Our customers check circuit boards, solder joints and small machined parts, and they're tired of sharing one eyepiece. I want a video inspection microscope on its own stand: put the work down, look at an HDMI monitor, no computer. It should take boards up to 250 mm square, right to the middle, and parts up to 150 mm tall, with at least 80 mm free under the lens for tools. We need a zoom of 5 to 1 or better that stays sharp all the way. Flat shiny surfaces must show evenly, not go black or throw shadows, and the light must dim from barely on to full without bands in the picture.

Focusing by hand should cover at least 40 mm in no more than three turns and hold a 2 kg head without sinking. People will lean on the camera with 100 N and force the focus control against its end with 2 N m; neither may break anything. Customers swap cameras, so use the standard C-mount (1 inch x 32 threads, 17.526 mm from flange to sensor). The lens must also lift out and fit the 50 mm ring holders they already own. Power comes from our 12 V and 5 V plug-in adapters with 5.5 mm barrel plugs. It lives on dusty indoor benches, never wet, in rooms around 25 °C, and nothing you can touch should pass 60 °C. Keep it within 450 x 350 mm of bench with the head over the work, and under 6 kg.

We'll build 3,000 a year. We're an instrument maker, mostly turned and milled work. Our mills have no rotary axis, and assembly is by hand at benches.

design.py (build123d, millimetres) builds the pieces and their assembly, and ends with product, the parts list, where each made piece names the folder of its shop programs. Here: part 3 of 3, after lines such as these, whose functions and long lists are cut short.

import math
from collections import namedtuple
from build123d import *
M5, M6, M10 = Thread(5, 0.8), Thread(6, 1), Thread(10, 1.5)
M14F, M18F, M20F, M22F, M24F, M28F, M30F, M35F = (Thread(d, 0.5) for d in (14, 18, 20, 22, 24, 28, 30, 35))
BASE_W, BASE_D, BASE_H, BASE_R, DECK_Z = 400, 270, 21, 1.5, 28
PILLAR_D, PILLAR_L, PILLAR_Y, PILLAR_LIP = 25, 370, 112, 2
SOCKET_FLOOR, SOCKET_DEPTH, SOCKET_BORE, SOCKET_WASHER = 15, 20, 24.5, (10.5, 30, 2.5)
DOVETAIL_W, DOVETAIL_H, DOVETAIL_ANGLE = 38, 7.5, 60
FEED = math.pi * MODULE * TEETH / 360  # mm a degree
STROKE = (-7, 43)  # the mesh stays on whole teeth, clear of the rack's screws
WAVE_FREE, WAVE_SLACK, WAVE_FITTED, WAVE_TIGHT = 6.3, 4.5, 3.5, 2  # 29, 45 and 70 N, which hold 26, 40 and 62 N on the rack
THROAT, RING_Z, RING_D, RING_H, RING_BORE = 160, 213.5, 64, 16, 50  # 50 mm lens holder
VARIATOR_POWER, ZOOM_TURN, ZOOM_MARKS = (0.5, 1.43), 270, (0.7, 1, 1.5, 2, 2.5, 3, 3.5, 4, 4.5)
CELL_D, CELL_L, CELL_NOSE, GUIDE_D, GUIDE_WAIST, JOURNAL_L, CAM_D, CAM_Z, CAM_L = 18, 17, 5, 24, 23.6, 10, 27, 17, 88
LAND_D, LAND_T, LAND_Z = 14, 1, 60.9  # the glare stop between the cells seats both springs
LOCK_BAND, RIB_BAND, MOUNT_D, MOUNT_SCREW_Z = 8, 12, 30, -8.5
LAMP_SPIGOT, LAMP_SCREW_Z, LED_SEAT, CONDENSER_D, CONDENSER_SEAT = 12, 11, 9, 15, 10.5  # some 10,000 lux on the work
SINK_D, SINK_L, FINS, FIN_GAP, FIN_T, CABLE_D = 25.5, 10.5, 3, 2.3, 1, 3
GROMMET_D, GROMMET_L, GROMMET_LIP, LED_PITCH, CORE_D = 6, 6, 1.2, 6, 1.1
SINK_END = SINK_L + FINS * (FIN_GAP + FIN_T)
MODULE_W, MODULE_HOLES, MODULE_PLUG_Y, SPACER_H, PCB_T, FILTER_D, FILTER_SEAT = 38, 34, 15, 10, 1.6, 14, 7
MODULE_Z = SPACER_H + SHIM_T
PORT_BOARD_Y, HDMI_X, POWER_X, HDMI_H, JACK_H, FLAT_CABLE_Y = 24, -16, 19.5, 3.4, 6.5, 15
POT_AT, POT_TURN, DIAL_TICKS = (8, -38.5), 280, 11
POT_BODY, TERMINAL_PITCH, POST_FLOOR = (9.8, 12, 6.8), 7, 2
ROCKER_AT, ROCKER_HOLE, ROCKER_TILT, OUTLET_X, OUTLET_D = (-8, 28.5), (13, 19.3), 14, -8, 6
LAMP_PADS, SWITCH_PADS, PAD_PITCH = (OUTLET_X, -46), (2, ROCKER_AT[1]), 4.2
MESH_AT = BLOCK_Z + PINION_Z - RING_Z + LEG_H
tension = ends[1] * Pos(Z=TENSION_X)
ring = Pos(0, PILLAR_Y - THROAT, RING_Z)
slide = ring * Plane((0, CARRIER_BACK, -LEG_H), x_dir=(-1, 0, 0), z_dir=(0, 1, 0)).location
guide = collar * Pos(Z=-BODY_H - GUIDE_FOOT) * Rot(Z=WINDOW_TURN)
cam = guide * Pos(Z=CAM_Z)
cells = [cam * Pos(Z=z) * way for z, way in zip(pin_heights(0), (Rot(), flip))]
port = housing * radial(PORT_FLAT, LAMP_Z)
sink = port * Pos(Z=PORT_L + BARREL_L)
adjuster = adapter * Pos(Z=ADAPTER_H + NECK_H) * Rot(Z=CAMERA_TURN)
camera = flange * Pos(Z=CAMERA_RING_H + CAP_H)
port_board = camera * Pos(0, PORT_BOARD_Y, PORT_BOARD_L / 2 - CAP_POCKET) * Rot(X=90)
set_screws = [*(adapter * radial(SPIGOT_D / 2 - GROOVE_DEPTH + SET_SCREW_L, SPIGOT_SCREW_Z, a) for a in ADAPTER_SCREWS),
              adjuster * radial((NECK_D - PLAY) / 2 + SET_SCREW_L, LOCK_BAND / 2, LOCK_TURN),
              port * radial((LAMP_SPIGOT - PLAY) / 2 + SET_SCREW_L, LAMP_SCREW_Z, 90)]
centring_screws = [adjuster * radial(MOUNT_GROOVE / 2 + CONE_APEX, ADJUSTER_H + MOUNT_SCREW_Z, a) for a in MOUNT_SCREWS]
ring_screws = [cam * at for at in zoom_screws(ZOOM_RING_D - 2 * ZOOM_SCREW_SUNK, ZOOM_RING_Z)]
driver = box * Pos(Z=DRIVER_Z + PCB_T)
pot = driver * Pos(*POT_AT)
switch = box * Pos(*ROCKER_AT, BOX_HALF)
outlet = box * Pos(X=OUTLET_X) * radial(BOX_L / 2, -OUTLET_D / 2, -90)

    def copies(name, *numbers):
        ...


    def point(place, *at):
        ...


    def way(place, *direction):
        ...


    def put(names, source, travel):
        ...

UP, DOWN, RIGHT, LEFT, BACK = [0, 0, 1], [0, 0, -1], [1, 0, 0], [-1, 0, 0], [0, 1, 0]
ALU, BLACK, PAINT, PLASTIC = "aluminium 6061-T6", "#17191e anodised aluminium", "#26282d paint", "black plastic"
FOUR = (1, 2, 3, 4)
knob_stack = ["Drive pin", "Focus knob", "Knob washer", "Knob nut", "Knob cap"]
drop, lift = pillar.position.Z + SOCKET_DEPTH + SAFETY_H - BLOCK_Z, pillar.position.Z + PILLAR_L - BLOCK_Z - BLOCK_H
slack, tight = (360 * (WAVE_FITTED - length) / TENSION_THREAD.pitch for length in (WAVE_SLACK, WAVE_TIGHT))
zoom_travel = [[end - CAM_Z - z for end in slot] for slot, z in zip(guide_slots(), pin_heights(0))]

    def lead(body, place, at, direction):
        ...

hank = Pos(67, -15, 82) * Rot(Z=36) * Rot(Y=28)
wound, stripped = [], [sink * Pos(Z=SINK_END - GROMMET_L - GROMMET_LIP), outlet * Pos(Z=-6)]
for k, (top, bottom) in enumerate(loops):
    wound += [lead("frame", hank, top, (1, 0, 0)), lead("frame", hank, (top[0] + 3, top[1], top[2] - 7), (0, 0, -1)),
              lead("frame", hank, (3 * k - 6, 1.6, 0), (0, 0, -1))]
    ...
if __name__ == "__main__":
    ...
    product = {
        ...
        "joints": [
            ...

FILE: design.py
            {"name": "focus", "type": "slide", "on": "block", "moves": "carrier", "at": point(slide, 0, MESH_AT, DOVETAIL_H / 2),
             "axis": UP, "range": list(STROKE)},
            {"name": "thumbscrew", "type": "screw", "on": "carrier", "moves": "thumbscrew", "at": point(ring, -RING_D / 2, 0, RING_H / 2),
             "axis": LEFT, "pitch": M6.pitch, "range": [0, 3600], "comes_out": True},
            # The closed lens lifts out once the lamp port is unscrewed by hand; the lamp's cable limits the turn
            {"name": "lens turn", "type": "hinge", "on": "carrier", "moves": "lens", "at": point(ring, 0, 0, RING_H / 2), "axis": UP,
             "lifts_off": True, "after": {"thumbscrew": 180}, "holds_by": ["Thumbscrew-1", "Mount collar-1"]},

            # Set within 2 mm either way with its set screw slack; the other screws free camera and lamp to turn
            {"name": "back focus", "type": "screw", "on": "lens", "moves": "camera", "at": point(adjuster, 0, 0, RIB_BAND), "axis": UP,
             "pitch": M28F.pitch, "range": [-1440, 5040], "comes_out": True, "holds_by": ["Set screw-4", "Adapter tube-1"]},
            {"name": "zoom", "type": "hinge", "on": "lens", "moves": "cam", "at": point(cam, 0, 0, CAM_L / 2), "axis": DOWN,
             "range": [0, ZOOM_TURN], "holds_by": ["Drag washer-1", "Cam tube-1"]},
            *({"name": name, "type": "slide", "on": "lens", "moves": name, "at": point(cell, 0, 0, 0), "axis": UP, "range": travel}
              for name, cell, travel in zip(("variator", "compensator"), cells, zoom_travel)),
            {"name": "brightness", "type": "hinge", "on": "frame", "moves": "dial", "at": point(pot, 0, 0, 4), "axis": DOWN,
             "range": [-POT_TURN / 2, POT_TURN / 2], "holds_by": ["Potentiometer-1", "Potentiometer shaft-1"]},
            {"name": "switch", "type": "hinge", "on": "frame", "moves": "rocker", "at": point(switch, 0, 0, 0),
             "axis": way(switch, -1, 0, 0), "range": [0, 2 * ROCKER_TILT], "holds_by": ["Rocker switch-1", "Rocker-1"]},
        ],
        "stops": [
            {"joint": "collar", "at": drop, "between": ["Safety collar-1", "Socket-1"]},
            {"joint": "collar", "at": lift, "between": ["Safety collar-1", "Focus block-1"]},
            {"joint": "height", "at": drop, "between": ["Focus block-1", "Safety collar-1"]},
            {"joint": "height", "at": lift, "between": ["Focus block-1", "Pillar cap-1"]},
            *({"joint": "focus", "at": end, "between": [f"Stop pin-{n}", "Stop screw-1"]} for n, end in enumerate(STROKE, 1)),
            {"joint": "tension", "at": slack, "between": ["Tension collar-1", "Brake bush-1"]},
            {"joint": "tension", "at": tight, "between": ["Tension collar-1", "Brake washer-1"]},
            *({"joint": "zoom", "at": end, "between": ["Zoom ring-1", "Zoom stop pin-1"]} for end in (0, ZOOM_TURN)),
        ],
        "couples": [{"follows": "focus", "drive": "knob", "ratio": FEED, "between": ["Rack-1", "Pinion shaft-1"]}],
        # The closed spirals drive the cells both ways; their springs take up the slots' play.
        "followers": [{"joint": "variator", "between": ["Follower pin-1", "Cam tube-1"], "pushed": True},
                      {"joint": "compensator", "between": ["Follower pin-2", "Cam tube-1"], "pushed": True}],
        "springs": [{"copy": "Cell spring-1", "from": ["lens", point(guide, 0, 0, LAND_Z)],
                     "to": ["variator", point(cells[0], 0, 0, CELL_L / 2)]},
                    {"copy": "Cell spring-2", "from": ["lens", point(guide, 0, 0, LAND_Z + LAND_T)],
                     "to": ["compensator", point(cells[1], 0, 0, CELL_L / 2)]},
                    {"copy": "Wave spring-1", "from": ["tension", point(tension, 0, 0, 0)],
                     "to": ["block", point(tension, 0, 0, WAVE_FITTED)]}],
        "cables": [
            {"d": CABLE_D, "finish": "black rubber", "through": [  # the lamp's cable: its hank hangs free and pays out
                lead("lens", stripped[0], (0, 0, 0), UP), lead("lens", sink, (0, 0, SINK_END + 2), UP), *wound,
                lead("frame", hank, (14, 0, -36), (0.4, 0, -1)), lead("frame", outlet, (0, 0, 15), DOWN),
                lead("frame", stripped[1], (0, 0, 0), DOWN)]},
            *({"d": CORE_D, "finish": colour, "through": through}  # its two cores, at the LED and at the driver board
              for side, colour in ((-1, "red plastic"), (1, PLASTIC)) for through in (
                [lead("lens", stripped[0], (side * CORE_D / 2, 0, 0), DOWN),
                 lead("lens", sink, (side * LED_PITCH / 2, 0, LED_SEAT), DOWN)],
                [lead("frame", stripped[1], (0, side * CORE_D / 2, 0), DOWN),
                 lead("frame", driver * Pos(*LAMP_PADS), (side * PAD_PITCH / 2, 0, 0), DOWN)])),
            {"d": 1.5, "finish": PLASTIC, "through": [  # the tie
                lead("frame", hank, (9 * math.cos(a), 4.5 * math.sin(a), 0), (-math.sin(a), math.cos(a), 0))
                for a in (k * math.pi / 2 for k in range(5))]},
            *({"d": 1.4, "finish": "red plastic", "through": [  # the rocker's leads
                lead("frame", switch, (0, side * TERMINAL_PITCH / 2, -16), RIGHT),
                lead("frame", driver * Pos(*SWITCH_PADS), (0, side * PAD_PITCH / 2, 0), DOWN)]} for side in (-1, 1)),
            {"d": 2, "finish": "white plastic", "through": [
                lead("camera", camera, (0, MODULE_PLUG_Y, MODULE_Z + PCB_T + 2), UP),
                lead("camera", port_board, (HDMI_X, FLAT_CABLE_Y, PCB_T + 1), (0, 1, 0))]},
        ],
        "order": [
            {"put": ["Base-1"]},
            put("Stiffener-1", DOWN, 25), put(copies("Foot post", *FOUR), DOWN, 25), put(copies("Foot", *FOUR), DOWN, 15),
            *(put(copies(name, *FOUR), DOWN, 25) for name in ("Foot sleeve", "Foot washer", "Foot screw")),
            {"group": "pillar", "steps": [{"put": ["Socket-1"]}, put("Pillar-1", UP, 30)]},
            put("@pillar", UP, 10), put("Socket washer-1", DOWN, 25), put("Socket bolt-1", DOWN, 45),
            put("Safety collar-1", UP, 300), put(["Clamp knob-2", "Clamp tip-2"], BACK, 20),
            {"group": "slide", "steps": [
                {"put": ["Dovetail guide-1"]}, put(copies("Stop pin", 1, 2), BACK, 12), put("Carrier-1", [0, -1, 0], 10),
                put("Rack-1", BACK, 12), put(copies("Rack screw", 1, 2), BACK, 25)]},
            {"group": "focus unit", "steps": [
                {"put": ["Focus block-1"]}, put("@slide", UP, 95), put("Gib-1", UP, 80), put(copies("Gib screw", 1, 2, 3), LEFT, 15),
                put("Stop screw-1", RIGHT, 25), *(put(f"{name}-1", RIGHT, 90) for name in ("Pinion shaft", "Shaft bush", "Thrust washer")),
                *(put(f"{name}-1", LEFT, 50) for name in ("Brake bush", "Tension collar", "Wave spring", "Brake washer")),
                *(put(f"{name}-{n}", BACK if name == "Drive pin" else side, 50)
                  for name in knob_stack for n, side in ((1, RIGHT), (2, LEFT)))]},
            put("@focus unit", UP, 290), put("Key screw-1", BACK, 15), put(["Clamp knob-1", "Clamp tip-1"], BACK, 20), put("Pillar cap-1", UP, 15),
            {"group": "variator", "steps": [{"put": ["Lens cell-1"]}, put("Variator doublet-1", UP, 10)]},
            {"group": "compensator", "steps": [{"put": ["Lens cell-2"]}, put("Compensator doublet-1", DOWN, 10)]},
            {"group": "rear", "steps": [{"put": ["Rear cell-1"]}, put("Rear doublet-1", UP, 15)]},
            {"group": "splitter", "steps": [{"put": ["Splitter seat-1"]}, put("Beamsplitter-1", UP, 25), put("Diffuser-1", way(port), 10)]},
            {"group": "condenser", "steps": [{"put": ["Lamp barrel-1"]}, put("Condenser-1", way(port), 15)]},
            {"group": "lamp", "steps": [
                {"put": ["Heat sink-1"]}, put("Lamp grommet-1", way(port, *DOWN), 25), put("LED-1", way(port, *DOWN), 15),
                put("@condenser", way(port, *DOWN), 12)]},
            {"group": "objective", "steps": [{"put": ["Objective cell-1"]}, put("Objective doublet-1", UP, 12)]},
            {"group": "nose", "steps": [{"put": ["Splitter housing-1"]}, put("@splitter", UP, 50), put("@objective", DOWN, 10)]},
            {"group": "lens", "steps": [
                {"put": ["Guide tube-1"]}, put("Zoom stop pin-1", UP, 10), put("Cam tube-1", UP, 100),
                put("Cell spring-1", DOWN, 65), put("@variator", DOWN, 40), put("Follower pin-1", way(cam, *RIGHT), 20),
                put("Cell spring-2", UP, 55), put("@compensator", UP, 30), put("Follower pin-2", way(cam, *RIGHT), 20),
                put("Front doublet-1", DOWN, 20), put("Zoom ring-1", UP, 100), put(copies("Zoom ring screw", 1, 2), way(ring_screws[0]), 10),
                put("Drag washer-1", UP, 12), put("Cam nut-1", UP, 10), put("Lens body-1", UP, 105), put("Mount collar-1", UP, 65),
                put("@nose", DOWN, 12), put("Adapter tube-1", UP, 35), put("@rear", UP, 25),
                put("Adjusting ring-1", UP, 25), put("Mount nose-1", UP, 20),
                *(put(f"Set screw-{n}", way(at), 12) for n, at in enumerate(set_screws[:4], 1)),
                *(put(f"Centring screw-{n}", way(at), 12) for n, at in enumerate(centring_screws, 1))]},
            put("@lens", UP, 130), put("Thumbscrew-1", LEFT, 15), put("Lamp port-1", way(port), 15),
            put("@lamp", way(port), 18), put("Set screw-5", way(set_screws[4]), 12),
            {"group": "module", "steps": [{"put": ["Camera module-1"]}, put("Dust seal-1", DOWN, 8)]},
            {"group": "camera", "steps": [
                {"put": ["Lower cap-1"]}, put("Camera ring-1", DOWN, 18), put("Infrared filter-1", UP, 15),
                put(copies("Spacer", *FOUR), UP, 5), put(copies("Shim", *FOUR), UP, 5), put("@module", UP, 8), put(copies("Module screw", *FOUR), UP, 22),
                put("Camera shell-1", UP, 25), put("Port board-1", UP, 90), put("Upper cap-1", UP, 12),
                put(copies("Cap screw", 1, 2, 5, 6), way(camera, 0, -1, 0), 12),
                put(copies("Cap screw", 3, 4, 7, 8), way(camera, *BACK), 12)]},
            put("@camera", UP, 12),
            {"group": "lid", "steps": [{"put": ["Dimmer top-1"]}, put(["Rocker switch-1", "Rocker-1"], UP, 25)]},
            {"group": "driver", "steps": [{"put": ["Driver board-1"]}, put(["Potentiometer-1", "Potentiometer shaft-1"], UP, 15)]},
            {"group": "dimmer", "steps": [
                {"put": ["Dimmer bottom-1"]}, put("@driver", UP, 20), put(copies("Board screw", *FOUR), UP, 20),
                put("Strain relief-1", UP, 15), put("@lid", UP, 35), put(copies("Box screw", *FOUR), DOWN, 30),
                put("Dimmer knob-1", UP, 15)]},
            put("@dimmer", UP, 15), put("Stage disc-1", UP, 10), put("Sample-1", UP, 10),
        ],
        "show": [
            {"move": {"switch": 2 * ROCKER_TILT}, "seconds": 0.3}, {"light": True, "seconds": 0.3},
            {"move": {"brightness": 120}, "seconds": 0.8},
            {"move": {"knob": 40 / FEED}, "seconds": 1.8}, {"move": {"knob": 18 / FEED}, "seconds": 1.2},
            {"move": {"zoom": ZOOM_TURN}, "seconds": 1.8},
        ],
        "carries": [{"on": ["Upper cap-1"], "newtons": 10}],  # a heavier camera: 2.3 kg on a slide that is rated for 2
        "spec": {
            "size": [BASE_W, None, DECK_Z + SOCKET_FLOOR + PILLAR_L + PILLAR_LIP], "grams": 5400,
            "volts": 12, "watts": 5,  # 3 W at 12 V for the camera with mouse and stick, and 2 W at 5 V for the dimmer
            "work": [{"drive": "knob", "by": "hand", "out": "focus", "travel": STROKE[1] - STROKE[0], "newtons": 20}],
            "loads": [{"joint": "knob", "newton_metres": 2}, {"on": "Upper cap-1", "newtons": 100, "way": DOWN}],  # a hand's full force
        },
    }
